Subject: New desk for small flats

Hello all,

Our customers live in flats with no study. They want to write at home, then shut and lock everything away. Please design a free-standing slant-front desk with drawers and a cupboard below, in a stepped 1930s style. We expect to sell 120 a year.

Closed, it must fit a space 950 mm wide, 550 mm deep and 1250 mm high, handles included. Two people carry it upstairs, so we ask for 55 kg or less empty. It may not be fixed to wall or floor.

Open, the writing surface should be 720 to 780 mm above the floor, at least 600 by 600 mm, and within 1.5 degrees of level. People lean on it: allow 250 N at the middle of the lid or on the fixed surface behind it, and 100 N at the front edge. Raising the lid should take no more than 40 N. Handles must stand a 100 N pull, straight out or down.

Inside we need small divided places for letters, drawers that take A4 paper flat, and a cupboard for two layers of boxes 200 mm high, with 150 N on the upper layer. One key should lock the lid, drawers and cupboard.

It will stand in heated rooms, dry in winter and damp in summer, and nothing may split or jam. Front, sides and top must take sanding and refinishing in thirty years' time.

Our price allows a works cost of about 2,200 euros. We build in our own joinery shop: saws, planers, spindle moulder, CNC router, veneer press, lathe, steam bending and a spray room. Local firms do metal turning, casting, sheet work, plating, glass and upholstery, and we buy from the usual fittings merchants.

Regards,
Purchasing

# The design

**What leaning on the lid does**

The hard case is a person leaning on an open lid that hangs out in front of an unfixed case. I take teak at 650 kg/m³. The lid is 750 x 427 x 24 mm plus a raised field, about 0.0090 m³, so 5.8 kg or 57 N. Lifting its edge takes half, about 29 N.

With 250 N at the middle, lid and load make 307 N acting 214 mm from the hinge pin. Supports 279 mm from the pin then carry 307 x 214 / 279 = 236 N, or 118 N each. The hinges take the other 71 N. The 100 N edge load gives about 99 N a support from mid-edge, but over one support it puts 100 x 427 / 279 + 22 = 175 N there, which governs.

**Holding the lid level**

| Option | With 250 N at the lid's middle | Verdict |
|---|---|---|
| Two folding stays, fixed 200 mm out and 200 mm up | 307 x 0.214 / (2 x 0.141) = 233 N each, on small screws | Every lean hangs on their screws, at both ends of the writing surface; lose |
| Two pull-out bars (lopers) | 118 N each, in plain bending | Chosen |

The loper is 21 x 99.2 x 436 mm. At the case front its stress is 175 x 280 / (21 x 99.2² / 6) = 1.4 MPa. It draws out 280 mm and keeps 156 mm inside, so its tail pushes up with 175 x 280 / 156 = 314 N. Drawing it 330 mm would leave 106 mm and raise that to about 460 N.

The tail bears under the writing shelf and the bar on the front middle rail, with 489 N. The rail's two tenons at that end have 293 mm², so peak shear is 1.5 x 489 / 293 = 2.5 MPa. The lid's front rail takes half the load on the lid and sees 15 MPa beside its lock: 125 x 688 / 4 over 1,421 mm³. The writing shelf sees 250 x 724 / 4 over 35,800 mm³, or 1.3 MPa.

Headroom over the bar is 0.8 mm, against 0.7 mm of swelling. The lid drops 0.8 in 280 and the bar tilts 0.8 in 156: 0.46° together. At the driest, with 1.5 mm of headroom, it is about 0.9°.

**Standing up without a wall fixing**

I estimate the centre of mass, lid down, at 178 mm behind the front face. Both cupboard doors standing open at 90° bring about 5.4 kg forward by 186 mm, which takes off 10 Nm. A base set in 42 mm behind the face would leave the most room for toes, but a righting moment of only 518 N x 0.136 m = 70 Nm. With both doors open the desk would tip at (70 - 10) / 0.257 = 233 N on the lid's middle, short of the 250 N.

So the base's sides run forward as feet, to 50 mm in front of the face. Its front board stays set in, and toes lose room only at the two ends. The righting moment is 518 x 0.228 = 118 Nm. The desk tips at 118 / 0.379 = 311 N on the lid's edge. With both doors open that falls to (118 - 10) / 0.379 = 285 N, and the middle takes (118 - 10) / 0.165 = 655 N. At the point of tipping each foot's end carries (518 + 311) / 2 = 415 N, which gives 415 x 50 / (18 x 75² / 6) = 1.2 MPa at the case front.

**Wood that moves with the seasons**

Relief and refinishing call for solid wood on show. I allow 0.7% movement across the grain for quarter-sawn teak.

| Option | Consequence | Verdict |
|---|---|---|
| Solid slab sides, 472 mm deep | Move 3.3 mm against fixed runners and base | Split or jam |
| Veneered board | Stable and cheap, but no carved relief and little to sand | Fails refinishing |
| Posts, rails and floating panels | Side panel 417 mm wide moves 2.9 mm in 3 mm of room | Chosen |

The lid panel, 638 mm across the grain, moves 4.5 mm in 6 mm of room. Oak moves about twice as much and would need 8.9 mm. That settles teak, despite its price. The cost aim then puts plywood in the backs, the cupboard floor and the drawer bottoms; at 6 mm the backs also save mass.

**Fitting the storage round the lopers**

Posts are 36 mm square. Between them, a 100 mm high bay holds a loper at each end and two drawers. Each drawer has 284 x 398 mm clear inside, so A4 lies flat. It travels 343 of its 436 mm, until its back meets a turn button behind the middle rail.

The cupboard shelf has 235 mm below it and at least 223 mm above, under the door catches. It is 10 mm teak spanning 724 mm. 150 N at its middle gives 27,150 Nmm / 6,567 mm³ = 4.1 MPa. It sags 150 x 724³ / (48 x 10,700 x 32,833) = 3.4 mm at once, and about 7 mm in time.

The lid's raised field is 666 mm wide, so it hangs between the lopers, which are 681 mm apart. It also hangs in front of the drawers, which therefore open only with the lid up.

**One key, and handles that take a tug**

Five bought lever locks, keyed alike, have a keyhole cut three ways. One type serves the lid, the drawers and doors of either hand. The key also serves as the lid's handle.

Each handle is a brass drop on a 2 mm pin: 100 / (2 x 3.14) = 16 MPa in shear. Drawer and door handles are screwed from behind. A loper has no reachable back, so its handle sits on an M4 stud with 28 mm in epoxy: 100 / (π x 4 x 28) = 0.3 MPa.

**Making 120 a year**

| Pieces | Material | Process and what it asks |
|---|---|---|
| Posts, rails, uprights, base, lid and door frames | Teak | Planed, sawn, routed; round-ended mortises and round-edged tenons |
| Side, lid and door panels; shelves, top, sloping sides | Teak | Edge-glued, routed; inside corners keep the cutter's radius |
| Drawer fronts, backs, sides | Teak | Routed half-blind dovetails |
| Pigeonholes and inner drawers | Teak | Thin boards, housed or rebated |
| Lopers | Teak, oiled | Planed and bored |
| Backs, cupboard floor, drawer bottoms | Plywood | Stock 4, 6 and 12 mm sheet, edges hidden |
| Rosettes, posts, drops | Brass C360 | Turned from bar, milled, drilled, polished |
| Keyhole liners | Brass C260 | Cut from 2 mm plate |

720 handles a year do not repay casting tools. Most case rails share one 24 x 9 mm tenon section, which keeps setups few. Hinges, locks, catches, screws, pins and dowels are bought.

**Putting it together**

1. Glue the base; set the lower front and back rails and the cupboard floor on it.
2. Join the middle rails, runners, uprights, top rail and writing shelf as one frame and set it in, then the back.
3. Close the case with the two side frames, the cupboard shelf between them; screw the base up into the lower rails.
4. Add the sloping sides, upper back, pigeonholes, and the top with its lock rail.
5. Slide in the lopers and drive their stop pegs through the open drawer bays. Then fit the drawers and turn buttons.
6. Hang the doors and the lid.

**Check against the brief**

| Target | Verdict |
|---|---|
| 950 x 550 x 1250 mm | Met: 826 x 522 x 1120, feet and handles included |
| 55 kg | Not shown: 53.1 kg by estimate, to be weighed. A 15 mm cupboard shelf would add 0.735 x 0.394 x 0.005 x 650 = 0.9 kg, and side panels 5 mm proud of their frames, not flush, 2 x 0.397 x 0.584 x 0.005 x 650 = 1.5 kg: 55.5 kg in all. The 1.9 kg in hand is for the lid's stay and heavier teak, but teak of about 675 kg/m³ uses it all: lighter boards must be picked or the side panels thinned |
| Writing height 720–780 mm | Met: 750 |
| Surface 600 x 600 mm | Not settled: 750 x 718 in size, but not unbroken (see below) |
| Within 1.5° of level | Met: 0.5° as built, about 0.9° at the driest |
| 250 N middle, 100 N edge | Met by calculation: lid rail 15 MPa, writing shelf 1.3 MPa, loper 1.4 MPa, rail tenons 2.5 MPa, where teak breaks at about 100 MPa in bending and 13 MPa in shear; hinges 71 N against a 25 kg rating; load test to follow |
| Free-standing | To be tested: by the sums above it tips at 311 N on the lid's edge, and with both doors open at 285 N there or 655 N on the middle |
| Lid lift 40 N | Met: about 29 N |
| Handles 100 N | To be tested: the sums above cover a straight pull on the drops only; the pull down, the lid's key and the small knobs must still be worked out |
| A4 drawers; 200 mm boxes; 150 N | Met: 284 x 398 mm; 235 mm (228 with the shelf's sag) and 223 mm; shelf 4.1 MPa of the same 100 |
| Places for letters | Met: six open pigeonholes, 177 mm wide and 170 mm deep, and two small drawers; a 220 mm envelope stands out 50 mm, clear of the shut lid |
| One key | Met |
| Seasons | Not shown: side panels, door panels and lopers have at most about 0.1 mm to spare on an assumed 0.7%. All three need more room; then to be tested over a year |
| Refinishing | Met: front, sides and top are solid |
| 2,200 euros | Not costed, which must be done before release; plywood, turned brass, shared tenons and one lock type serve it |

Weak spots, all accepted but the first four:
- The lid has no stay or damper. The lopers must be drawn first and a hand must lower it. Let go, it can strike hands or knees: a bought stay must brake its 57 x 0.214 = 12 Nm going down, hold it level if the lopers are in, and run free going up; it takes a strip of the surface. One that swings 180 - 50 = 130° and folds in front of the pigeonholes must still be found; the model lacks it, and that holds up its release. "Draw both bars first" is branded on the lid's top rail, beside the keyhole, since this stay cannot bear a lean.
- Two hinge knuckles stand 4 mm above the writing surface, and the lid's panel has a 3 mm joint at each side. Between the knuckles only 2 x (267 - 37.5) = 459 mm is clear, so flush flap hinges must be found, or Purchasing asked whether these will do.
- Nobody should push up from a chair on the lid's edge. Somebody will, so that push must be measured against the 285 N.
- Loper headroom exceeds swelling by only 0.1 mm. The bars must be lower: at 98.8 mm they would have 0.5 mm to spare, and the lid would tilt 1.1° at the driest.
- The guides are glued on the runners without a groove.
- The door strike plates' screws stand 6.5 mm from the stile's end, so they are thin ones.

design.py (build123d, millimetres) builds the pieces and their assembly, and ends with product, the parts list, where each made piece names the folder of its shop programs. Its other words: bodies: what moves as one, the first standing still; joins: how the copies of a body hold; joints: a tree, each at 0 in the pose drawn; stops: copies that meet at the end of a range; order: each copy with the way it comes from, and how far; show: about six seconds of the product at work; carries: the load of its use; yearly: how many are made in a year; spec: the ratings, loads, sizes and flows of such a product. Part 1 of 2:

FILE: design.py
"""Slant-front bureau in teak: a post-and-panel case with two doors, two drawers and two lopers under a drop lid."""
from math import cos, degrees, radians, sin, tan

from build123d import *


# Case; the front face lies at y = 0
WIDTH, DEPTH, POST = 796, 472, 36
BASE_H, MID_Z, DESK_Z, TOP_Z = 75, 614, 750, 1100  # underside of case, axis of middle rail, writing level, underside of top
RAIL_H, FLAT_T, FLAT_D = 45, 24, 60  # rails on edge; flat front rails
UPRIGHT, DIVIDER_X, POST_R, EASE_R = 20, 330, 5, 1.5
SPAN, REACH = WIDTH - 2 * POST, DEPTH - 2 * POST  # between the posts
FLOOR_Z, RUN_Z = BASE_H + RAIL_H, MID_Z + FLAT_T / 2
BAY_H, PANEL_H = DESK_Z - FLAT_T - RUN_Z, DESK_Z - RAIL_H - FLOOR_Z
GAP, LOCK_GAP = 1.5, 2  # round doors and lid; where a door's edge swings past the upright
PLAY, HEADROOM = 0.5, 0.8  # beside what slides or floats; over it

# Joints
FIT, TENON, CHEEK, GROOVE, PANEL_T = 0.2, 9, 6.5, 10, 6
TONGUE, SWELL = GROOVE - PLAY, 1.5  # across its grain a wide panel has SWELL of room at each edge, a door's half of it
WIDE_SWELL = 3  # the same for the cupboard shelf and the lid's panel
SHOULDER, INNER_SHOULDER, STUB_W = 10, 11, 14
TWINS, TWIN_T = (10, 26), 8  # the front frame has twin tenons, so far from its face; their cheeks lie on long grain
MID_TWIN_H, TOP_TWIN_H, TOP_TWIN_DROP = 20, 16, 3
SIDE_TENON, CROSS_TENON, STUB, FRAME_TENON = 24, 15, 12, 30  # lengths; a mortise is 1 deeper
LINE, PANEL_LINE = CHEEK + TENON / 2, CHEEK + PANEL_T / 2  # from an outer face to the middle of mortises and of grooves
TENON_W = RAIL_H - SHOULDER - INNER_SHOULDER
TENON_Z = SHOULDER + TENON_W / 2
DOWEL_D, DOWEL_L, DOWEL_IN = 8, 30, 12  # 8 x 30 fluted dowels; DOWEL_IN goes into a face, the rest into an edge
FAST_DOWELS, FREE_DOWELS, TOP_DOWELS = (-64, 64), (-176, 176), (64, 128, 192)  # from the middle of the depth
SCREW_D, SCREW_L, PILOT = 3.5, 16, 2.5  # 3.5 countersunk wood screws
CENTRE_D, CENTRE_L, CENTRE_UP = 6, 25, 5  # a dowel in the bottom rail's groove stands in a notch of a wide panel and keeps it centred

# Inside the case
DOOR_STOP, BACK_RAIL_T, RUNNER_W, RUNNER_TENON_W = 5, 20, 60, 40
RUNNER_X = (SPAN - RUNNER_W) / 2
GUIDE_H, FLOOR_T, SHELF_T, SHELF_Z = 12, 12, 10, 360
BEARER_T, BEARER_H, BEARER_GROOVE = 22, 36, 6
BUTTON_L, BUTTON_W, BUTTON_T = 40, 16, 15  # turn buttons behind the middle rail catch the drawers' backs
BUTTON_SCREW, BUTTON_HOLE, BUTTON_PILOT = (3.9, 32), 4.2, 2.8  # a wave washer under the head keeps the button as it is set

# Magnetic door catches 40 x 13 with strike plates 30 x 12
CATCH_L, CATCH_W, CATCH_H, CATCH_BLOCK, CATCH_EAR, CATCH_HOLES, CATCH_SLOT = 40, 13, 13, 20, 3, 30, (6, 3.5)
POLE_W, POLE_H, POLE_OUT = 16, 9, 0.8
STRIKE_L, STRIKE_W, STRIKE_T, STRIKE_HOLES, STRIKE_HOLE, STRIKE_CSK = 30, 12, 1.2, 23, 3.4, 5.4
CATCH_SCREW, STRIKE_SCREW, CATCH_PILOT, STRIKE_PILOT = (2.9, 16), (2.5, 12), 2.1, 1.8
CATCH_X, CATCH_MID = 38, (CATCH_W + POLE_OUT) / 2
STRIKE_DROP = (CATCH_H - POLE_H + STRIKE_W) / 2  # the plate bridges both poles; its screws are thin, so near the stile's end

# Base
BASE_T, BASE_Y, BASE_BACK, FOOT_Y, BASE_R = 18, 42, 460, -50, 3  # the sides run forward to FOOT_Y, against tipping
FOOT_H, FOOT_R, FRONT_FOOT, SIDE_FOOT = 41, 15, 36, 46
LEDGE_H = RAIL_H - FLOOR_T  # ledges on the bottom rails stand on the base and carry the floor
STRETCHER_W, STRETCHER_T, STRETCHER_Y, STRETCHER_Z = 36, 20, 434, 55  # braces the back feet
BASE_SCREW_D, BASE_SCREW_L, BASE_HOLE, BASE_PILOT = 4, 55, 4.5, 2.8  # driven up into the ledges
BASE_PILOT_L = FOOT_H + BASE_SCREW_L - BASE_H + 1
FRONT_SCREWS, SIDE_SCREWS = (-180, 180), (-120, 120)  # from the middle of the width and of the depth
BASE_SCREWS = [(x, BASE_Y + BASE_T / 2) for x in FRONT_SCREWS] + [(s * (SPAN - BASE_T) / 2, DEPTH / 2 + y) for s in (-1, 1) for y in SIDE_SCREWS]

# Solid drawn brass butt hinges 75 x 40, let in flush
HINGE_L, HINGE_W, HINGE_T, KNUCKLE, HINGE_PIN, HINGE_CSK, HINGE_SCREW_L = 75, 40, 2.5, 6.5, 3.5, 6.8, 20
HINGE_HOLES = [(11.8, y) for y in (-28, 0, 28)]
PIN_OUT, LID_HINGE_X, DOOR_HINGE_Z = 1, 267, 149

# Desk section
SLOPE, SIDE_T, SIDE_IN = 50, 20, 2
EAR_DROP, EAR_R, EAR_TOP_R, EAR_GAP = 34, 12, 6, 3  # the gap behind the ear takes the cutter's corner and the side's shrinkage
TOP_W, TOP_D, TOP_T = 826, 224, 20
QUIRK_W, QUIRK_H, OVOLO_R, COVE_W, COVE_H, COVE_R = 11, 1.5, 8, 13, 9, 8
DESK_W = WIDTH - 2 * (SIDE_IN + SIDE_T)
LID_W, LID_L, LID_T, LID_RAIL, LID_STILE = DESK_W - 2, 427, 24, 60, 63
LID_STOP, LOCK_RAIL_T, RAIL_DOWELS, RAIL_DOWEL_IN = 6, 38, (-330, -110, 110, 330), 24  # the lock rail is dowelled under the top, clear of the bolt's keep
SIN, COS = sin(radians(SLOPE)), cos(radians(SLOPE))
LID_Y = PIN_OUT * (COS - 1) - (LID_T + GAP / 2) * SIN  # the lid's lower outer edge
LID_Z = DESK_Z + GAP / 2 + PIN_OUT * SIN + (LID_T + GAP / 2) * COS
SLOPE_L = (TOP_Z - LID_Z) / SIN
LOCK_RAIL_FACE = SLOPE_L - LID_L - GAP
LOCK_RAIL = [(-LID_STOP - GAP, 0), (-LID_STOP - GAP, -LOCK_RAIL_T), (LOCK_RAIL_FACE + LOCK_RAIL_T * COS / SIN, -LOCK_RAIL_T), (LOCK_RAIL_FACE, 0)]
RAIL_DOWEL_AT = (LOCK_RAIL_FACE + RAIL_DOWEL_IN * COS, -RAIL_DOWEL_IN * SIN)  # on the rail's bevel
RAIL_DOWEL_Y = LID_Y + SLOPE_L * COS + RAIL_DOWEL_IN

# Raised fields: width at the top, height at the edge, rise of the points
LID_FIELD, DOOR_FIELD = (666, 314, 21), (226, 336, 25)
FIELD_H, FIELD_R, FIELD_STEP, STEP_R = 6, 5, 8.5, 2
BEAD_W, BEAD_H, BEAD_R, BEAD_SINK, BEAD_OVER = 7, 6, 3, 3, 2

# Doors, drawers and lopers
DOOR_T, DOOR_FRAME = 22, 80
DOOR_W, DOOR_H = (SPAN - UPRIGHT) / 2 - GAP - LOCK_GAP, MID_Z - FLAT_T / 2 - FLOOR_Z + DOOR_STOP - 2 * GAP
DOOR_X, DOOR_Z = (SPAN - DOOR_W) / 2 - GAP, FLOOR_Z - DOOR_STOP + GAP + DOOR_H / 2
DOOR_KEY_Z, DOOR_PULL_IN, DRAWER_PULL_Z = 15, 42, 44
DRAWER_W, DRAWER_H, DRAWER_T = DIVIDER_X - UPRIGHT - 2, BAY_H - 1, 20
PLAQUE_W, PLAQUE_H, PLAQUE_T, PLAQUE_NOTCH, PLAQUE_R = 286, 80, 2, 11, 1.5
DRAWER_SIDE_T, DRAWER_BACK_T, BOTTOM_T, BOTTOM_IN = 12, 18, 6, 5
DRAWER_IN = DEPTH - POST - DRAWER_T - DRAWER_BACK_T  # shut, the back meets the back top rail
DRAWER_TRAVEL = DRAWER_T + DRAWER_IN - FLAT_D - BUTTON_T
TAIL_W, TAIL_L, TAIL_T, TAIL_ANGLE, TAIL_R, TAIL_MOUTH = 14, 12, 6, 76, 1.6, 12  # half-blind dovetails
TAILS = [DRAWER_H / 2 + 24 * (k - 1.5) for k in range(4)]
FLARE = 1 / tan(radians(TAIL_ANGLE))
TAIL_NECK = TAIL_W - 2 * TAIL_L * FLARE
LOPER_T, LOPER_H = SPAN / 2 - DIVIDER_X - UPRIGHT / 2 - 2 * PLAY, BAY_H - HEADROOM
LOPER_X, STROKE = (SPAN - LOPER_T) / 2 - PLAY, 280
PEG_Y, PEG_HOLE = POST + STROKE + DOWEL_D / 2, 7.8  # the stop peg is a fluted dowel, driven dry to the floor of its hole
LID_SWING = 180 - SLOPE + round(degrees(HEADROOM / STROKE), 2)  # until it lies on the lopers

# Pigeonholes and inner drawers
NEST_W, NEST_D, NEST_H, NEST_T, NEST_BAY, HOUSING = DESK_W - 2, 170, 280, 8, 60, 2
NEST_PITCH = (NEST_W - NEST_T) / 4
NEST_Y = DEPTH - CHEEK - PANEL_T - NEST_D
NEST_DIVIDERS, NEST_LEVELS = (-NEST_PITCH, 0, NEST_PITCH), (NEST_T / 2, NEST_BAY + 1.5 * NEST_T, NEST_H - NEST_T / 2)
TILL_W, TILL_H = NEST_PITCH - NEST_T - 2 * PLAY, NEST_BAY - HEADROOM
TILL_END_T, TILL_SIDE_T, TILL_LAP, TILL_GROOVE = 10, 8, 4, 3
TILL_BOTTOM_T, TILL_BOTTOM_Z, KNOB_D, KNOB_L, KNOB_NECK, SPIGOT_D = 4, 7, 16, 16, 9, 6

# Half-mortise lever locks
BACKSET, LOCK_H, LOCK_W, LOCK_T, LOCK_R = 21, 35, 28, 11, 4
PLATE_W, PLATE_T, LOCK_SCREW_X, CAP_T, LOCK_ROOM = 60, 1.5, 25, 1, 3.5
BOLT_W, BOLT_T, BOLT_Z, THROW, KEEP_W = 14, 4, 3.5, 8, 6

# Brass keyhole liners, key and drop pulls
LINER_W, LINER_WAIST, LINER_DROP, LINER_T = 10, 6, 12, 2
KEYHOLE_D, KEYHOLE_W, KEYHOLE_FOOT, KEYHOLE_DROP = 6, 2.5, 5, 10
KEY_D, KEY_OUT, BOW_W, BOW_L = 5, 52, 22, 18
ROSE_D, ROSE_T = 20, 4
ROSE_BORE, PULL_HOLE, PULL_THREAD, PULL_TAP, TAP_DRILL, TAP_DRILL_L = 7, 4.5, 4, 7.6, 3.3, 8.8  # M4 post
PIVOT, BALL_D, EYE_D, EYE_T, EYE_L = 15, 12, 7, 3, 6.5
PIVOT_D, PIVOT_L, PIVOT_HOLE = 2, 10, 1.98  # ISO 2338 pin, pressed in
DROP_L, BULB_D, RING_Z = 49, 16, -34.5
PULL_SCREW_L, WASHER_T, WAVE_T = 30, 0.8, 0.5  # a wave washer keeps the screw tight when the wood shrinks
STUD_IN, STUD_OUT, STUD_HOLE = 28, 7, 4.2  # a loper's pull is locked on an M4 stud, which is set in epoxy with the drop plumb

LEFT, RIGHT, FRONT, REAR, DOWN, UP = (-1, 0, 0), (1, 0, 0), (0, -1, 0), (0, 1, 0), (0, 0, -1), (0, 0, 1)
SIDES = (-1, 1)
STANDING, HANGING = (Align.CENTER, Align.CENTER, Align.MIN), (Align.CENTER, Align.CENTER, Align.MAX)


# Features that many pieces share; each works on the BuildPart that is open
def span(size, middle=0):
    return middle - size / 2, middle + size / 2


def block(x, y, z, mode=Mode.ADD):
    """A box between two bounds on each axis."""
    with Locations((sum(x) / 2, sum(y) / 2, sum(z) / 2)):
        Box(*(abs(b - a) for a, b in (x, y, z)), mode=mode)


def cut(x, y, z):
    block(x, y, z, Mode.SUBTRACT)


def bore(at, out, d, depth):
    with Locations(Plane(at, z_dir=out)):
        Cylinder(d / 2, depth, align=HANGING, mode=Mode.SUBTRACT)


def slot(at, out, along, length, depth, width):
    """A routed slot whose round ends lie beyond the length of what goes in."""
    with BuildSketch(Plane(at, along, out)) as outline:
        SlotCenterToCenter(length, width)
    extrude(outline.sketch, -depth, mode=Mode.SUBTRACT)


def tenons(middle, way, along, width, overall, thick=TENON):
    """A tenon at each end of a member; its round edges fill the ends of the mortise."""
    with BuildSketch(Plane(middle, along, way)) as section:
        SlotOverall(width, thick)
    extrude(section.sketch, overall / 2, both=True)


def mortise(at, out, along, width, length, thick=TENON):
    """Fits a tenon of these sizes all round."""
    slot(at, out, along, width - thick, length + 1, thick + FIT)


def stub_mortises(x, z, out):
    for y in TWINS:
        mortise((x, y, z), out, RIGHT, STUB_W, STUB, TWIN_T)


def centre_hole(edge, out):
    bore(edge, out, CENTRE_D, GROOVE + CENTRE_L - CENTRE_UP)


def centre_notch(end, out, along):
    slot(end, out, along, 2 * (CENTRE_UP - PLAY), PANEL_T, CENTRE_D + FIT)


def keep(at, out, along):
    slot(at, out, along, BOLT_W + 1, THROW, KEEP_W)


def screw_hole(at, out, d, hole):
    with Locations(Plane(at, z_dir=out)):
        CounterSinkHole(hole / 2, d, counter_sink_angle=90)


def hinge_seat(at, out, inward):
    """A leaf's recess and pilot holes; at lies on the arris."""
    face = Plane(at, inward, out)
    with BuildSketch(face) as recess:
        RectangleRounded(HINGE_W - 2 * PIN_OUT + 1, HINGE_L + 1, 2)
    extrude(recess.sketch, -HINGE_T, mode=Mode.SUBTRACT)
    for x, y in HINGE_HOLES:
        bore(face.from_local_coords((x - PIN_OUT, y, 0)), out, PILOT, HINGE_SCREW_L + 1)


def lock_outline(width, play=0):
    with BuildSketch() as outline:
        with Locations((0, BACKSET)):
            Rectangle(width + 2 * play, LOCK_H + play, align=(Align.CENTER, Align.MAX))
        fillet(outline.vertices().group_by(Axis.Y)[0], LOCK_R + play)
    return outline.sketch


def keyhole_shape(d, waist, foot, drop):
    with BuildSketch() as outline:
        Circle(d / 2)
        Polygon((-waist / 2, 0), (-foot / 2, -drop), (foot / 2, -drop), (waist / 2, 0), align=None)
    return outline.sketch


def liner_outline(play=0):
    with BuildSketch() as outline:
        add(keyhole_shape(LINER_W + 2 * play, LINER_WAIST + 2 * play, LINER_W + 2 * play, LINER_DROP + play))
        fillet(outline.vertices().group_by(Axis.Y)[0], 1.5 + play)
    return outline.sketch


def lock_seat(x, y, back, front, down=FRONT):
    """Recesses for a lock whose bolt points to +y, its keyhole and the liner's seat."""
    for width, depth in ((PLATE_W, PLATE_T), (LOCK_W, LOCK_T)):
        extrude(Pos(x, y, back) * lock_outline(width, FIT), depth, UP, mode=Mode.SUBTRACT)
    for s in SIDES:
        bore((x + s * LOCK_SCREW_X, y, back), DOWN, PILOT, SCREW_L + 0.5)
    face, way = Plane((x, y, front), Vector(UP).cross(Vector(down)), UP), KEYHOLE_DROP - KEYHOLE_D / 2
    extrude(face * liner_outline(FIT / 2), LINER_T, DOWN, mode=Mode.SUBTRACT)
    slot(face.from_local_coords((0, -way / 2, 0)), UP, down, way, front - back, KEYHOLE_D)


def board(x, y, z):
    with BuildPart() as piece:
        Box(x, y, z, align=STANDING)
    return piece.part


# Posts: the outer corner stands over the origin, x and y point into the case
def panel_groove(out, tenon):
    place = (lambda line, z: (line, POST, z)) if out == REAR else (lambda line, z: (POST, line, z))
    slot(place(PANEL_LINE, FLOOR_Z + PANEL_H / 2), out, UP, PANEL_H + 2 * INNER_SHOULDER, GROOVE, PANEL_T + FIT)
    for z in (BASE_H + TENON_Z, DESK_Z - TENON_Z):
        mortise(place(LINE, z), out, UP, TENON_W, tenon)


def post_blank():
    block((0, POST), (0, POST), (BASE_H, DESK_Z))
    panel_groove(REAR, SIDE_TENON)
    mortise((POST - BEARER_T / 2, POST, SHELF_Z), REAR, UP, TENON_W, CROSS_TENON)


def make_left_front_post():
    with BuildPart() as post:
        post_blank()
        fillet(post.edges().filter_by(Axis.Z).group_by(Axis.X)[0].sort_by(Axis.Y)[0], POST_R)
        mortise((POST, LINE, BASE_H + TENON_Z), RIGHT, UP, TENON_W, CROSS_TENON)
        for y in TWINS:
            mortise((POST, y, MID_Z), RIGHT, UP, MID_TWIN_H, CROSS_TENON, TWIN_T)
            mortise((POST, y, DESK_Z - FLAT_T / 2 - TOP_TWIN_DROP), RIGHT, UP, TOP_TWIN_H, CROSS_TENON, TWIN_T)
        for s in SIDES:
            hinge_seat((POST, 0, DOOR_Z + s * DOOR_HINGE_Z), RIGHT, REAR)
    return post.part


def make_right_front_post():
    return mirror(make_left_front_post(), Plane.YZ)


def make_right_back_post():
    with BuildPart() as post:
        post_blank()
        panel_groove(RIGHT, CROSS_TENON)
        mortise((POST, POST - BACK_RAIL_T / 2, RUN_Z - RAIL_H / 2), RIGHT, UP, TENON_W, CROSS_TENON)
    return post.part


def make_left_back_post():
    return mirror(make_right_back_post(), Plane.YZ)


# Rails on edge: along x, the outer face at y = 0, the outer edge at z = 0
def rail_blank(length, tenon, grooved=True):
    block(span(length), (0, POST), (0, RAIL_H))
    tenons((0, LINE, TENON_Z), RIGHT, UP, TENON_W, length + 2 * tenon)
    if grooved:
        cut(span(length), span(PANEL_T + FIT, PANEL_LINE), (RAIL_H - GROOVE, RAIL_H))


def make_side_top_rail():
    with BuildPart() as rail:
        rail_blank(REACH, SIDE_TENON)
        cut(span(REACH), (POST - GROOVE, POST), span(TENON + FIT, FLAT_T / 2))
        for x in FAST_DOWELS:
            bore((x, SIDE_IN + SIDE_T / 2, 0), DOWN, DOWEL_D, DOWEL_IN + 1)
        for x in FREE_DOWELS:  # dry slots let the sloping side swell
            slot((x, SIDE_IN + SIDE_T / 2, 0), DOWN, RIGHT, 2 * SWELL, DOWEL_IN + 2, DOWEL_D + FIT)
    return rail.part


def make_side_bottom_rail():
    with BuildPart() as rail:
        rail_blank(REACH, SIDE_TENON)
        centre_hole((0, PANEL_LINE, RAIL_H), UP)
        block(span(REACH), (POST, POST + BASE_T), (0, LEDGE_H))
        for x in SIDE_SCREWS:
            bore((x, POST + BASE_T / 2, 0), DOWN, BASE_PILOT, BASE_PILOT_L)
    return rail.part


def make_back_rail():
    with BuildPart() as rail:
        rail_blank(SPAN, CROSS_TENON)
    return rail.part


def make_front_bottom_rail():
    with BuildPart() as rail:
        rail_blank(SPAN, CROSS_TENON, grooved=False)
        cut(span(SPAN), (0, DOOR_T), (RAIL_H - DOOR_STOP, RAIL_H))  # the doors shut against this rebate
        cut(span(UPRIGHT + FIT), (0, POST), (RAIL_H - DOOR_STOP, RAIL_H))
        stub_mortises(0, RAIL_H - DOOR_STOP, UP)
        block(span(SPAN - 2 * (BASE_T + PLAY)), (POST, BASE_Y + BASE_T), (0, LEDGE_H))
        for x in FRONT_SCREWS:
            bore((x, BASE_Y + BASE_T / 2, 0), DOWN, BASE_PILOT, BASE_PILOT_L)
    return rail.part


def make_back_middle_rail():
    with BuildPart() as rail:
        block(span(SPAN), (0, BACK_RAIL_T), (-RAIL_H, 0))
        tenons((0, BACK_RAIL_T / 2, -RAIL_H / 2), RIGHT, UP, TENON_W, SPAN + 2 * CROSS_TENON)
        for x in (-RUNNER_X, 0, RUNNER_X):
            mortise((x, 0, -FLAT_T / 2), FRONT, RIGHT, RUNNER_TENON_W, STUB)
    return rail.part


def make_shelf_bearer():
    """Tenoned between the posts inside the side panel"""
    with BuildPart() as bearer:
        block(span(REACH), (-BEARER_T, 0), span(BEARER_H))
        tenons((0, -BEARER_T / 2, 0), RIGHT, UP, TENON_W, REACH + 2 * CROSS_TENON)
        cut(span(REACH), (-BEARER_GROOVE, 0), span(SHELF_T + FIT))
    return bearer.part


# Front frame
def flat_rail_blank(high, drop=0):
    block(span(SPAN), (0, FLAT_D), span(FLAT_T))
    for y in TWINS:
        tenons((0, y, -drop), RIGHT, UP, high, SPAN + 2 * CROSS_TENON, TWIN_T)

def make_front_middle_rail():
    with BuildPart() as rail:
        flat_rail_blank(MID_TWIN_H)
        cut(span(UPRIGHT + FIT), (0, POST / 2), span(FLAT_T))  # halved with the upright
        for s in SIDES:
            stub_mortises(s * DIVIDER_X, FLAT_T / 2, UP)
            bore((s * DIVIDER_X / 2, FLAT_D, 0), REAR, BUTTON_PILOT, BUTTON_SCREW[1] - BUTTON_T)
            for x in span(CATCH_HOLES, s * CATCH_X):
                bore((x, DOOR_T + STRIKE_T + CATCH_MID, -FLAT_T / 2), DOWN, CATCH_PILOT, CATCH_SCREW[1])
        for x in (-RUNNER_X, 0, RUNNER_X):
            mortise((x, FLAT_D, 0), REAR, RIGHT, RUNNER_TENON_W, STUB)
    return rail.part

def make_front_top_rail():
    with BuildPart() as rail:
        flat_rail_blank(TOP_TWIN_H, TOP_TWIN_DROP)
        for x in (-DIVIDER_X, 0, DIVIDER_X):
            stub_mortises(x, -FLAT_T / 2, DOWN)
        for s in SIDES:
            keep((s * DIVIDER_X / 2, DRAWER_T - BOLT_Z, -FLAT_T / 2), DOWN, RIGHT)
            hinge_seat((s * LID_HINGE_X, 0, FLAT_T / 2), UP, REAR)
    return rail.part


def upright_blank(low, high):
    block(span(UPRIGHT), (0, POST), (low, high))
    for y in TWINS:
        tenons((0, y, (low + high) / 2), UP, RIGHT, STUB_W, high - low + 2 * STUB, TWIN_T)


def make_upright():
    with BuildPart() as upright:
        upright_blank(FLOOR_Z - DOOR_STOP, DESK_Z - FLAT_T)
        cut(span(UPRIGHT), (POST / 2, POST), span(FLAT_T + FIT, MID_Z))
        for s in SIDES:
            keep((s * UPRIGHT / 2, DOOR_T - BOLT_Z, DOOR_Z + DOOR_KEY_Z), (s, 0, 0), UP)
    return upright.part


def make_loper_divider():
    with BuildPart() as divider:
        upright_blank(0, BAY_H)
    return divider.part


def make_runner():
    length = DEPTH - POST - FLAT_D
    with BuildPart() as runner:
        block(span(RUNNER_W), (0, length), span(FLAT_T))
        tenons((0, length / 2, 0), REAR, RIGHT, RUNNER_TENON_W, length + 2 * STUB)
    return runner.part


def make_guide():
    return board(UPRIGHT, REACH, GUIDE_H)


def make_turn_button():
    """Upright it stops the drawer; turned level from the cupboard, it lets the drawer out."""
    with BuildPart() as button:
        with BuildSketch():
            SlotOverall(BUTTON_L, BUTTON_W, rotation=90)
        extrude(amount=BUTTON_T)
        Hole(BUTTON_HOLE / 2)
    return button.part


# Panels and shelves
def make_side_panel():
    with BuildPart() as panel:
        block(span(REACH - 2 * SWELL), (0, CHEEK), span(PANEL_H - 1))  # flush with its frame
        fillet(panel.edges().group_by(Axis.Y)[0], EASE_R)
        block(span(REACH + 2 * (GROOVE - SWELL)), span(PANEL_T, PANEL_LINE), span(PANEL_H + 2 * TONGUE))
        centre_notch((0, CHEEK, -PANEL_H / 2 - TONGUE), FRONT, UP)
    return panel.part


def make_back_panel():
    return board(SPAN + 2 * TONGUE, PANEL_T, PANEL_H + 2 * GROOVE - HEADROOM)


def make_cupboard_floor():
    return board(SPAN - FIT, REACH, FLOOR_T)


def make_cupboard_shelf():
    """A fixed shelf; its ends lie dry in the bearers' grooves."""
    return board(SPAN + 2 * (BEARER_GROOVE - PLAY), REACH - 2 * WIDE_SWELL, SHELF_T)


def make_writing_shelf():
    """Glued to the front rail only; its underside holds down the drawers and the lopers' tails."""
    with BuildPart() as shelf:
        block(span(SPAN - PLAY), (FLAT_D, DEPTH - POST - 2 * SWELL), span(FLAT_T))
        block(span(SPAN + 2 * TONGUE), (FLAT_D, DEPTH - POST - 2 * SWELL), span(TENON))
    return shelf.part


# Base
def bracket_outline(start, end, first_foot, last_foot):
    with BuildSketch() as outline:
        Polygon((start, 0), (end, 0), (end, BASE_H), (start, BASE_H), align=None)
        with Locations(((start + first_foot + end - last_foot) / 2, 0)):
            RectangleRounded(end - start - first_foot - last_foot, 2 * FOOT_H, FOOT_R, mode=Mode.SUBTRACT)
    return outline.sketch


def make_base_front():
    with BuildPart() as base:
        extrude(Plane.XZ * bracket_outline(*span(SPAN - 2 * BASE_T), FRONT_FOOT, FRONT_FOOT), BASE_T, REAR)
        tenons((0, BASE_T / 2, STRETCHER_Z), RIGHT, UP, TENON_W, SPAN - 2 * (BASE_T - STUB))
        for x in FRONT_SCREWS:
            screw_hole((x, BASE_T / 2, FOOT_H), DOWN, BASE_SCREW_D, BASE_HOLE)
    return base.part


def make_left_base_side():
    with BuildPart() as base:
        with BuildSketch(Plane.YZ.offset(-BASE_T / 2)):
            add(bracket_outline(FOOT_Y, BASE_BACK, BASE_Y + SIDE_FOOT - FOOT_Y, SIDE_FOOT))
        extrude(amount=BASE_T)
        fillet(base.edges().group_by(Axis.Y)[0].sort_by(Axis.Z)[1:], BASE_R)
        mortise((BASE_T / 2, BASE_Y + BASE_T / 2, STRETCHER_Z), RIGHT, UP, TENON_W, STUB)
        mortise((BASE_T / 2, STRETCHER_Y, STRETCHER_Z), RIGHT, REAR, TENON_W, STUB)
        for y in SIDE_SCREWS:
            screw_hole((0, DEPTH / 2 + y, FOOT_H), DOWN, BASE_SCREW_D, BASE_HOLE)
    return base.part


def make_right_base_side():
    return mirror(make_left_base_side(), Plane.YZ)


def make_base_stretcher():
    with BuildPart() as stretcher:
        Box(SPAN - 2 * BASE_T, STRETCHER_W, STRETCHER_T)
        tenons((0, 0, 0), RIGHT, REAR, TENON_W, SPAN - 2 * (BASE_T - STUB))
    return stretcher.part


# Desk section
def make_left_sloping_side():
    high = TOP_Z - DESK_Z
    with BuildPart() as side:
        with BuildSketch(Plane.YZ) as outline:
            Polygon((LID_Y, -EAR_DROP), (-EAR_GAP, -EAR_DROP), (-EAR_GAP, 0), (DEPTH, 0), (DEPTH, high),
                    (LID_Y + SLOPE_L * COS, high), (LID_Y, LID_Z - DESK_Z), align=None)
            fillet(outline.vertices().group_by(Axis.Y)[2], EAR_TOP_R)
            fillet(outline.vertices().group_by(Axis.Y)[1].sort_by(Axis.X)[0], EAR_GAP)
            fillet(outline.vertices().group_by(Axis.Y)[0].sort_by(Axis.X)[0], EAR_R)
        extrude(amount=SIDE_T, dir=RIGHT)
        fillet(side.edges().filter_by(Plane.YZ).filter_by(lambda e: e.center().Y < -EAR_GAP or 0 < e.center().Z < high and e.center().Y < DEPTH / 2), EASE_R)
        cut((SIDE_T - GROOVE, SIDE_T), span(PANEL_T + FIT, DEPTH - PANEL_LINE), (0, high))
        for y in FAST_DOWELS + FREE_DOWELS:
            bore((SIDE_T / 2, DEPTH / 2 + y, 0), DOWN, DOWEL_D, DOWEL_L - DOWEL_IN + 1)
        for y in TOP_DOWELS:
            bore((SIDE_T / 2, DEPTH / 2 + y, high), UP, DOWEL_D, DOWEL_L - DOWEL_IN + 1)
    return side.part


def make_right_sloping_side():
    return mirror(make_left_sloping_side(), Plane.YZ)


def make_upper_back():
    return board(DESK_W + 2 * TONGUE, PANEL_T, TOP_Z - DESK_Z + TONGUE)


def make_top():
    """Moulded on the front and both ends; the back edge lies at y = 0."""
    with BuildPart() as top:
        block(span(TOP_W), (-TOP_D, 0), (COVE_H, TOP_T - QUIRK_H))
        fillet(top.edges().group_by(Axis.Z)[-1].sort_by(Axis.Y)[:3], OVOLO_R)
        block(span(TOP_W - 2 * QUIRK_W), (QUIRK_W - TOP_D, 0), (COVE_H, TOP_T))
        block(span(TOP_W - 2 * COVE_W), (COVE_W - TOP_D, 0), (0, COVE_H))
        root = top.edges().filter_by_position(Axis.Z, COVE_H, COVE_H).filter_by_position(Axis.Y, 1 - TOP_D, -1)
        fillet(root.filter_by_position(Axis.X, *span(TOP_W - 1)), COVE_R)
        slot((0, -PANEL_LINE, 0), DOWN, RIGHT, DESK_W + 2 * GROOVE, GROOVE, PANEL_T + FIT)
        for s in SIDES:
            for y in TOP_DOWELS:
                bore((s * (DESK_W + SIDE_T) / 2, y - DEPTH / 2, 0), DOWN, DOWEL_D, DOWEL_IN + 1)
        for x in RAIL_DOWELS:
            bore((x, RAIL_DOWEL_Y - DEPTH, 0), DOWN, DOWEL_D, DOWEL_IN + 1)
    return top.part


def make_lock_rail():
    """y runs up the slope and z out of it; the lid shuts into the rebate."""
    with BuildPart() as rail:
        with BuildSketch(Plane.YZ):
            Polygon(*LOCK_RAIL, align=None)
        extrude(amount=(DESK_W - FIT) / 2, both=True)
        cut(span(DESK_W), (-LID_STOP - GAP, 0), (-LID_T, 0))
        keep((0, 0, BOLT_Z - LID_T), FRONT, RIGHT)
        for x in RAIL_DOWELS:
            bore((x, *RAIL_DOWEL_AT), (0, SIN, COS), DOWEL_D, DOWEL_L - DOWEL_IN + 1)
    return rail.part


# Pigeonholes and inner drawers
def make_pigeonhole_end():
    with BuildPart() as end:
        block((0, NEST_T), span(NEST_D), (0, NEST_H))
        for z in NEST_LEVELS:
            cut((NEST_T - HOUSING, NEST_T), span(NEST_D), span(NEST_T + FIT, z))
    return end.part


def housed_shelf(*faces):
    with BuildPart() as shelf:
        Box(NEST_W - 2 * (NEST_T - HOUSING), NEST_D, NEST_T)
        for x in NEST_DIVIDERS:
            for s in faces:
                cut(span(NEST_T + FIT, x), span(NEST_D), (s * NEST_T / 2, s * (NEST_T / 2 - HOUSING)))
    return shelf.part


def make_pigeonhole_outer_shelf():
    return housed_shelf(1)


def make_pigeonhole_middle_shelf():
    return housed_shelf(-1, 1)


def make_short_divider():
    return board(NEST_T, NEST_D, NEST_BAY + 2 * HOUSING)


def make_tall_divider():
    return board(NEST_T, NEST_D, NEST_H - NEST_BAY - 3 * NEST_T + 2 * HOUSING)


def make_inner_drawer_back():
    with BuildPart() as back:
        block(span(TILL_W), (0, TILL_H), (-TILL_END_T, 0))
        cut(span(TILL_W), span(TILL_BOTTOM_T + FIT, TILL_BOTTOM_Z), (-TILL_END_T, TILL_GROOVE - TILL_END_T))
        for s in SIDES:
            cut((s * TILL_W / 2, s * (TILL_W / 2 - TILL_SIDE_T)), (0, TILL_H), (-TILL_END_T, -TILL_LAP))
    return back.part


def make_inner_drawer_front():
    with BuildPart() as front:
        add(make_inner_drawer_back())
        bore((0, TILL_H / 2, 0), UP, SPIGOT_D, TILL_END_T)
    return front.part


def make_inner_drawer_side():
    with BuildPart() as side:
        block(span(NEST_D - 2 * TILL_LAP), (0, TILL_H), (0, TILL_SIDE_T))
        cut(span(NEST_D), span(TILL_BOTTOM_T + FIT, TILL_BOTTOM_Z), (TILL_SIDE_T - TILL_GROOVE, TILL_SIDE_T))
    return side.part


def make_inner_drawer_bottom():
    return board(TILL_W - 2 * (TILL_SIDE_T - TILL_GROOVE + PLAY), NEST_D - 2 * (TILL_END_T - TILL_GROOVE + PLAY), TILL_BOTTOM_T)


def make_knob():
    head, neck, spigot = KNOB_D / 2, KNOB_NECK / 2, (SPIGOT_D - FIT / 2) / 2
    with BuildPart() as knob:
        with BuildSketch(Plane.XZ) as half:
            Polygon((0, 1 - TILL_END_T), (spigot, 1 - TILL_END_T), (spigot, 0), (head - 2, 0), (head - 2, 1.5), (neck, 4), (neck, 6),
                    (head, KNOB_L - 5), (head, KNOB_L), (0, KNOB_L), align=None)
            fillet(half.vertices().group_by(Axis.Y)[-1].sort_by(Axis.X)[-1], 4)
        revolve(axis=Axis.Z)
    return knob.part


# Frames of lid and doors: along x, the outer edge at y = 0, the show face at z = 0
def mortised_blank(length, width, thick, other):
    block(span(length), (-width, 0), (-thick, 0))
    slot((0, -width, -thick / 2), FRONT, RIGHT, length - 2 * (other - GROOVE), GROOVE, PANEL_T + FIT)
    for s in SIDES:
        mortise((s * (length - other - SHOULDER + INNER_SHOULDER) / 2, -width, -thick / 2), FRONT, RIGHT, other - SHOULDER - INNER_SHOULDER, FRAME_TENON)


def tenoned(length, width, thick):
    with BuildPart() as member:
        block(span(length), (-width, 0), (-thick, 0))
        tenons((0, (INNER_SHOULDER - SHOULDER - width) / 2, -thick / 2), RIGHT, REAR, width - SHOULDER - INNER_SHOULDER, length + 2 * FRAME_TENON)
        cut(span(length), (-width, GROOVE - width), span(PANEL_T + FIT, -thick / 2))
    return member.part


def field_panel(field, width, height, thick, room, flush):
    """A floating panel for that opening; its stepped field laps over the frame."""
    half, edge, point = field[0] / 2, field[1] / 2, field[1] / 2 + field[2]
    right = [(half - k * FIELD_STEP, edge - (k + j) * 2 * edge / 3) for k in range(3) for j in (0, 1)]
    with BuildPart() as panel:
        with BuildSketch() as outline:
            Polygon((0, point), *[(-x, y) for x, y in right], (0, -point), *right[::-1], align=None)
            fillet([v for v in outline.vertices() if (abs(v.X), v.Y) in (right[2], right[4])], STEP_R)
        extrude(amount=FIELD_H)
        fillet(panel.edges().group_by(Axis.Z)[-1], FIELD_R)
        cut(span(BEAD_W + FIT), span(2 * point), (FIELD_H - BEAD_SINK, FIELD_H))
        block(span(width - 2 * room), span(height - 2 * PLAY), (-thick if flush else -thick / 2, 0))
        block(span(width + 2 * (GROOVE - room)), span(height + 2 * TONGUE), span(PANEL_T, -thick / 2))
    return panel.part


def bead(field):
    with BuildPart() as strip:
        with BuildSketch():
            SlotOverall(field[1] + 2 * (field[2] + BEAD_OVER), BEAD_W, rotation=90)
        extrude(amount=BEAD_H)
        fillet(strip.edges().group_by(Axis.Z)[-1], BEAD_R)
    return strip.part


def make_lid_top_rail():
    """"Draw both bars first" is branded on the show face, beside the keyhole; the brand is not drawn."""
    with BuildPart() as rail:
        mortised_blank(LID_W, LID_RAIL, LID_T, LID_STILE)
        fillet(rail.edges().filter_by(Axis.X).group_by(Axis.Y)[-1], EASE_R)
        lock_seat(0, -BACKSET, -LID_T, 0)
    return rail.part


def make_lid_bottom_rail():
    with BuildPart() as rail:
        mortised_blank(LID_W, LID_RAIL, LID_T, LID_STILE)
        fillet(rail.edges().filter_by(Axis.X).group_by(Axis.Y)[-1].sort_by(Axis.Z)[-1], EASE_R)
        centre_hole((0, -LID_RAIL, -LID_T / 2), FRONT)
        for s in SIDES:
            hinge_seat((s * LID_HINGE_X, 0, -LID_T), DOWN, FRONT)
    return rail.part


def make_lid_stile():
    return tenoned(LID_L - 2 * LID_RAIL, LID_STILE, LID_T)


def make_lid_panel():
    """Glued up from quarter-sawn boards, the grain up the slope."""
    with BuildPart() as panel:
        add(field_panel(LID_FIELD, LID_W - 2 * LID_STILE, LID_L - 2 * LID_RAIL, LID_T, WIDE_SWELL, flush=True))
        centre_notch((0, LID_RAIL - LID_L / 2 - TONGUE, (PANEL_T - LID_T) / 2), UP, REAR)
    return panel.part


def make_lid_bead():
    return bead(LID_FIELD)


def make_hinge_stile():
    with BuildPart() as stile:
        mortised_blank(DOOR_H, DOOR_FRAME, DOOR_T, DOOR_FRAME)
        for s in SIDES:
            hinge_seat((s * DOOR_HINGE_Z, 0, 0), REAR, DOWN)
    return stile.part


def make_left_lock_stile():
    with BuildPart() as stile:
        mortised_blank(DOOR_H, DOOR_FRAME, DOOR_T, DOOR_FRAME)
        lock_seat(-DOOR_KEY_Z, -BACKSET, -DOOR_T, 0, down=RIGHT)
        bore((0, -DOOR_PULL_IN, 0), UP, PULL_HOLE, DOOR_T)
        for y in span(STRIKE_HOLES, UPRIGHT / 2 + LOCK_GAP - CATCH_X):
            bore((STRIKE_DROP - GAP - DOOR_H / 2, y, -DOOR_T), DOWN, STRIKE_PILOT, STRIKE_SCREW[1])
    return stile.part


def make_right_lock_stile():
    return mirror(make_left_lock_stile(), Plane.YZ)


def make_door_rail():
    return tenoned(DOOR_W - 2 * DOOR_FRAME, DOOR_FRAME, DOOR_T)


def make_door_panel():
    return field_panel(DOOR_FIELD, DOOR_W - 2 * DOOR_FRAME, DOOR_H - 2 * DOOR_FRAME, DOOR_T, SWELL / 2, flush=False)


def make_door_bead():
    return bead(DOOR_FIELD)


# Drawers: y is up
def dovetail_socket():
    """Routed in from the end; its mouth is chamfered to clear the round roots of the tails."""
    ease = (TAIL_MOUTH - TAIL_NECK) / 2 / (1 + FLARE)
    with BuildPart() as socket:
        with BuildSketch(Plane.YZ):
            Polygon((0, 0), (TAIL_MOUTH / 2, 0), (TAIL_MOUTH / 2 - ease, ease), (TAIL_W / 2, TAIL_L), (0, TAIL_L), align=None)
        revolve(axis=Axis.Z, revolution_arc=180)
        extrude(socket.faces().filter_by(Axis.X), TAIL_T, RIGHT)
    return socket.part


def drawer_end_blank(thick):
    block(span(DRAWER_W), (0, DRAWER_H), (0, thick))
    socket = dovetail_socket()
    with Locations(*[Pos(s * (DRAWER_W / 2 - TAIL_T), y) * Rot(Z=90 - 90 * s) for s in SIDES for y in TAILS]):
        add(socket, mode=Mode.SUBTRACT)
    cut(span(DRAWER_W), span(BOTTOM_T + FIT, TAILS[0]), (0, BOTTOM_IN))


def make_drawer_front():
    with BuildPart() as front:
        drawer_end_blank(DRAWER_T)
        with BuildSketch(Plane((0, DRAWER_H / 2, DRAWER_T))):
            Rectangle(PLAQUE_W, PLAQUE_H)
            with GridLocations(PLAQUE_W, PLAQUE_H, 2, 2):
                Circle(PLAQUE_NOTCH, mode=Mode.SUBTRACT)
        extrude(amount=PLAQUE_T)
        fillet(front.edges().group_by(Axis.Z)[-1], PLAQUE_R)
        lock_seat(0, DRAWER_H - BACKSET, 0, DRAWER_T + PLAQUE_T)
        bore((0, DRAWER_PULL_Z, 0), DOWN, PULL_HOLE, DRAWER_T + PLAQUE_T)
    return front.part

def make_drawer_back():
    with BuildPart() as back:
        drawer_end_blank(DRAWER_BACK_T)
    return back.part


def make_drawer_side():
    root, tip = DRAWER_IN / 2, DRAWER_IN / 2 + TAIL_L - FIT
    neck = (TAIL_NECK - FIT) / 2
    wide = neck + (tip - root) * FLARE
    with BuildPart() as side:
        with BuildSketch() as outline:
            Rectangle(DRAWER_IN, DRAWER_H, align=(Align.CENTER, Align.MIN))
            with Locations(*[Pos(0, y) * Rot(Z=a) for y in TAILS for a in (0, 180)]):
                Polygon((root, -neck), (tip, -wide), (tip, wide), (root, neck), align=None)
            fillet([v for v in outline.vertices() if abs(v.X) < root + 1 and 1 < v.Y < DRAWER_H - 1], TAIL_R)
        extrude(amount=TAIL_T)
        block(span(DRAWER_IN), (0, DRAWER_H), (TAIL_T, DRAWER_SIDE_T))
        cut(span(DRAWER_IN), span(BOTTOM_T + FIT, TAILS[0]), (DRAWER_SIDE_T - BOTTOM_IN, DRAWER_SIDE_T))
    return side.part

def make_drawer_bottom():
    return board(DRAWER_W - 2 * (DRAWER_SIDE_T - BOTTOM_IN + PLAY), DRAWER_IN + 2 * (BOTTOM_IN - PLAY), BOTTOM_T)


def make_loper():
    with BuildPart() as loper:
        block(span(LOPER_T), (0, DEPTH - POST), span(LOPER_H))
        bore((LOPER_T / 2, PEG_Y, 0), RIGHT, PEG_HOLE, DOWEL_L / 2)
        bore((0, 0, 0), FRONT, STUD_HOLE, STUD_IN + 2)
    return loper.part


# Brass work: z points out of the wood's face
def make_keyhole_liner():
    with BuildPart() as liner:
        with BuildSketch():
            add(liner_outline())
            add(keyhole_shape(KEYHOLE_D, KEYHOLE_W, KEYHOLE_FOOT, KEYHOLE_DROP), mode=Mode.SUBTRACT)
        extrude(amount=-LINER_T)
    return liner.part


def make_rosette():
    rim, hole = ROSE_D / 2, ROSE_BORE / 2
    with BuildPart() as rosette:
        with BuildSketch(Plane.XZ):
            with BuildLine():
                Polyline((rim - 4.5, ROSE_T), (hole, ROSE_T), (hole, 0), (rim, 0), (rim, 1))
                RadiusArc((rim, 1), (rim - 1, 2), -1)
                Line((rim - 1, 2), (rim - 2.5, 2))
                RadiusArc((rim - 2.5, 2), (rim - 4.5, ROSE_T), -2.5)
            make_face()
        revolve(axis=Axis.Z)
    return rosette.part


def turned_pull_post():
    spigot, ball = (ROSE_BORE - FIT / 2) / 2, BALL_D / 2
    waist = (ball * sin(radians(45)), PIVOT - ball * cos(radians(45)))
    with BuildPart() as post:
        with BuildSketch(Plane.XZ):
            with BuildLine():
                Polyline((0, PIVOT + ball), (0, PLAY), (spigot, PLAY), (spigot, ROSE_T), (5, ROSE_T), (5, ROSE_T + 1.5))
                RadiusArc((5, ROSE_T + 1.5), waist, 3.5)
                ThreePointArc(waist, (ball, PIVOT), (0, PIVOT + ball))
            make_face()
        revolve(axis=Axis.Z)
    return post.part


def make_pull_post():
    with BuildPart() as post:
        add(turned_pull_post())
        cut(span(EYE_T + PLAY), span(BALL_D), (PIVOT - EYE_D / 2 - PLAY, PIVOT + BALL_D))
        bore((BALL_D / 2, 0, PIVOT), RIGHT, PIVOT_HOLE, BALL_D)
        bore((0, 0, PLAY), DOWN, PULL_THREAD, PULL_TAP)
        bore((0, 0, PLAY), DOWN, TAP_DRILL, TAP_DRILL_L)
    return post.part


def turned_drop():
    """Hangs along -z from its pivot: eye, collar, flared stem, ring, bulb and finial."""
    eye, bulb = EYE_D / 2, BULB_D / 2
    with BuildPart() as drop:
        with BuildSketch(Plane.XZ):
            with BuildLine():
                RadiusArc((0, eye), (eye, 0), eye)
                Polyline((eye, 0), (eye, -EYE_L), (5, -EYE_L - 1.5), (5, -EYE_L - 2.5))
                RadiusArc((5, -EYE_L - 2.5), (eye, -13), -6)
                RadiusArc((eye, -13), (bulb - 1.5, RING_Z + 2.5), -55)
                Polyline((bulb - 1.5, RING_Z + 2.5), (bulb, RING_Z + 1), (bulb, RING_Z), (bulb - 0.5, RING_Z - 1))
                RadiusArc((bulb - 0.5, RING_Z - 1), (3.5, 5.5 - DROP_L), bulb)
                RadiusArc((3.5, 5.5 - DROP_L), (3.5, 3 - DROP_L), -1.4)
                RadiusArc((3.5, 3 - DROP_L), (2, -DROP_L), 4)
                Polyline((2, -DROP_L), (0, -DROP_L), (0, eye))
            make_face()
        revolve(axis=Axis.Z)
    return drop.part


def make_drop():
    with BuildPart() as drop:
        add(turned_drop())
        for s in SIDES:
            cut((s * EYE_T / 2, s * EYE_D), span(BULB_D), (-EYE_L, EYE_D))
        bore((EYE_T / 2, 0, 0), RIGHT, PIVOT_D + PLAY, EYE_T)
    return drop.part


# Bought parts; threads are drawn plain and the locks without their levers
def hinge_leaf(side, knuckles):
    """Drawn open flat, its back on z = 0 and the pin along y."""
    pitch = HINGE_L / 5
    block((side * (KNUCKLE / 2 + 0.2), side * HINGE_W / 2), span(HINGE_L), (0, HINGE_T))
    fillet(edges().filter_by(Axis.Z).group_by(Axis.X)[-1 if side > 0 else 0], HINGE_T / 2)
    for k in knuckles:
        wide = pitch - 0.15 * (abs(k) < 2)
        block((0, side * KNUCKLE), span(wide, k * pitch), (0, HINGE_T))
        with Locations(Pos(0, k * pitch, KNUCKLE / 2) * Rot(X=90)):
            Cylinder(KNUCKLE / 2, wide)
    with Locations(*[(side * x, y, HINGE_T) for x, y in HINGE_HOLES]):
        CounterSinkHole(1.95, HINGE_CSK / 2, counter_sink_angle=90)


def make_moving_leaf():
    """The leaf with the pin goes on the door or the lid."""
    with BuildPart() as leaf:
        hinge_leaf(-1, (-2, 0, 2))
        for s in SIDES:
            bore((0, s * HINGE_L / 2, KNUCKLE / 2), (0, s, 0), HINGE_PIN + 0.24, 0.4)
        with Locations(Pos(Z=KNUCKLE / 2) * Rot(X=90)):
            Cylinder(HINGE_PIN / 2, HINGE_L)
    return leaf.part


def make_fixed_leaf():
    with BuildPart() as leaf:
        hinge_leaf(1, (-1, 1))
        bore((0, HINGE_L / 2, KNUCKLE / 2), REAR, HINGE_PIN + 0.06, HINGE_L)
    return leaf.part


def make_lock_case():
    """The key's axis is z, the plate's outer face lies at z = 0. The cap's keyhole is cut three ways: for a drawer and for a door of either hand."""
    with BuildPart() as case:
        extrude(lock_outline(PLATE_W), PLATE_T)
        extrude(lock_outline(LOCK_W), LOCK_T)
        bore((0, 0, LOCK_T - CAP_T), UP, 2 * KEYHOLE_DROP, LOCK_ROOM)
        for angle in (-90, 0, 90):
            extrude(Pos(Z=LOCK_T) * Rot(Z=angle) * keyhole_shape(KEYHOLE_D, KEYHOLE_W, KEYHOLE_W, KEYHOLE_DROP - PLAY), CAP_T, DOWN, mode=Mode.SUBTRACT)
        Cylinder(1.2, LOCK_T + 3, align=STANDING)
        cut(span(BOLT_W + FIT), (-2, BACKSET), span(BOLT_T + FIT, BOLT_Z))
        with Locations(*[Pos(s * LOCK_SCREW_X, 0) * Rot(X=180) for s in SIDES]):
            CounterSinkHole(1.95, SCREW_D, PLATE_T, counter_sink_angle=90)
    return case.part


def make_lock_bolt():
    with BuildPart() as bolt:
        block(span(BOLT_W), (0, BACKSET), span(BOLT_T, BOLT_Z))
    return bolt.part


def make_key():
    bow, tip = LID_T + KEY_OUT - BOW_L / 2, LOCK_T - CAP_T - LOCK_ROOM + FIT
    with BuildPart() as key:
        with Locations((0, 0, tip)):
            Cylinder(KEY_D / 2, bow - BOW_L / 2 + 2 - tip, align=STANDING)
        block(span(2), (0, 1 - KEYHOLE_DROP), (tip, LOCK_T - CAP_T - FIT))
        bore((0, 0, tip), DOWN, 2.5, 9)
        with Locations((0, 0, bow - BOW_L / 2 - 3)):
            Sphere(3.5)
        with BuildSketch(Plane.YZ):
            with Locations((0, bow)):
                Ellipse(BOW_W / 2, BOW_L / 2)
                Ellipse(BOW_W / 2 - 3, BOW_L / 2 - 3, mode=Mode.SUBTRACT)
        extrude(amount=1.5, both=True)
    return key.part


def rod(d, low, high, edge=0.2):
    with BuildPart() as pin:
        with Locations((0, 0, low)):
            Cylinder(d / 2, high - low, align=STANDING)
        chamfer(pin.edges().filter_by(GeomType.CIRCLE), edge)
    return pin.part


def make_wood_screw(d, length):
    r = d / 2
    with BuildPart() as screw:
        with BuildSketch(Plane.XZ):
            Polygon((0, 0), (0, -length), (0.15, -length), (r, 1.2 * d - length), (r, -r), (d, 0), align=None)
        revolve(axis=Axis.Z)
        cut(span(0.8), span(2 * d), (-0.8, 0))
    return screw.part


def make_pan_screw(d, length, head, high):
    with BuildPart() as screw:
        Cylinder(head / 2, high, align=STANDING)
        fillet(screw.edges().group_by(Axis.Z)[-1], 0.4 * d)
        add(rod(d, -length, 1, 0.45))
    return screw.part


def make_washer(thick):
    with BuildPart() as washer:
        Cylinder(4.5, thick, align=STANDING)
        Hole(2.15)
    return washer.part


def make_magnetic_catch():
    """It seats on z = 0, and its poles meet the strike plate at y = 0."""
    with BuildPart() as catch:
        block(span(CATCH_L), (POLE_OUT, CATCH_W), (0, CATCH_EAR))
        fillet(catch.edges().filter_by(Axis.Z), 3)
        block(span(CATCH_BLOCK), (POLE_OUT, CATCH_W), (0, CATCH_H))
        block(span(POLE_W), (0, POLE_OUT), span(POLE_H, CATCH_H / 2))
        cut(span(POLE_W), (0, POLE_OUT), span(POLE_H - 3, CATCH_H / 2))
        with BuildSketch():
            with Locations(*[(x, CATCH_MID) for x in span(CATCH_HOLES)]):
                SlotOverall(*CATCH_SLOT, rotation=90)
        extrude(amount=CATCH_EAR, mode=Mode.SUBTRACT)
    return catch.part


def make_strike_plate():
    with BuildPart() as strike:
        with BuildSketch():
            RectangleRounded(STRIKE_L, STRIKE_W, 2)
        extrude(amount=-STRIKE_T)
        for x in span(STRIKE_HOLES):
            screw_hole((x, 0, 0), UP, STRIKE_CSK / 2, STRIKE_HOLE)
    return strike.part


# Places, left before right; on lid, doors and drawers x runs across, y up and z outward
FACING = Rot(X=90)
side_at = [Pos(s * WIDTH / 2, DEPTH / 2) * Rot(Z=90 * s) for s in SIDES]
back_at = Pos(0, DEPTH) * Rot(Z=180)
low_rail, high_rail = Pos(Z=BASE_H), Pos(Z=DESK_Z) * Rot(Y=180)
nest_at = Pos(0, NEST_Y + NEST_D / 2, DESK_Z)
lid_at = Pos(0, LID_Y, LID_Z) * Rot(X=SLOPE) * Pos(0, LID_L / 2)
door_at = [Pos(s * DOOR_X, 0, DOOR_Z) * FACING for s in SIDES]
drawer_at = [Pos(s * DIVIDER_X / 2, DRAWER_T, RUN_Z) * FACING for s in SIDES]
till_at = [Pos(s * 1.5 * NEST_PITCH, NEST_Y, DESK_Z + NEST_T) * FACING for s in SIDES]
loper_at = [Pos(s * LOPER_X, 0, RUN_Z + LOPER_H / 2) for s in SIDES]
button_at = [Pos(s * DIVIDER_X / 2, FLAT_D, MID_Z) * Rot(X=-90) for s in SIDES]
catch_at = [Pos(s * CATCH_X, DOOR_T + STRIKE_T, MID_Z - FLAT_T / 2) * Rot(Y=180) for s in SIDES]
strike_at = [at * Pos(Z=STRIKE_DROP) * Rot(X=-90) for at in catch_at]
lock_stile_at = [at * Rot(Z=90 * s) * Pos(0, DOOR_W / 2) for s, at in zip(SIDES, door_at)]
# Locks and pulls: 1 and 2 on the drawers, 3 and 4 on the doors, then those of the lid or the lopers
lock_at = [*[at * Pos(0, DRAWER_H - BACKSET) for at in drawer_at],
           *[at * Pos(s * DOOR_KEY_Z, -BACKSET, -DOOR_T) for s, at in zip(SIDES, lock_stile_at)],
           lid_at * Pos(0, LID_L / 2 - BACKSET, -LID_T)]
liner_at = [at * Pos(Z=t) * Rot(Z=a) for at, t, a in zip(lock_at, [DRAWER_T + PLAQUE_T] * 2 + [DOOR_T] * 2 + [LID_T], (0, 0, 90, -90, 0))]
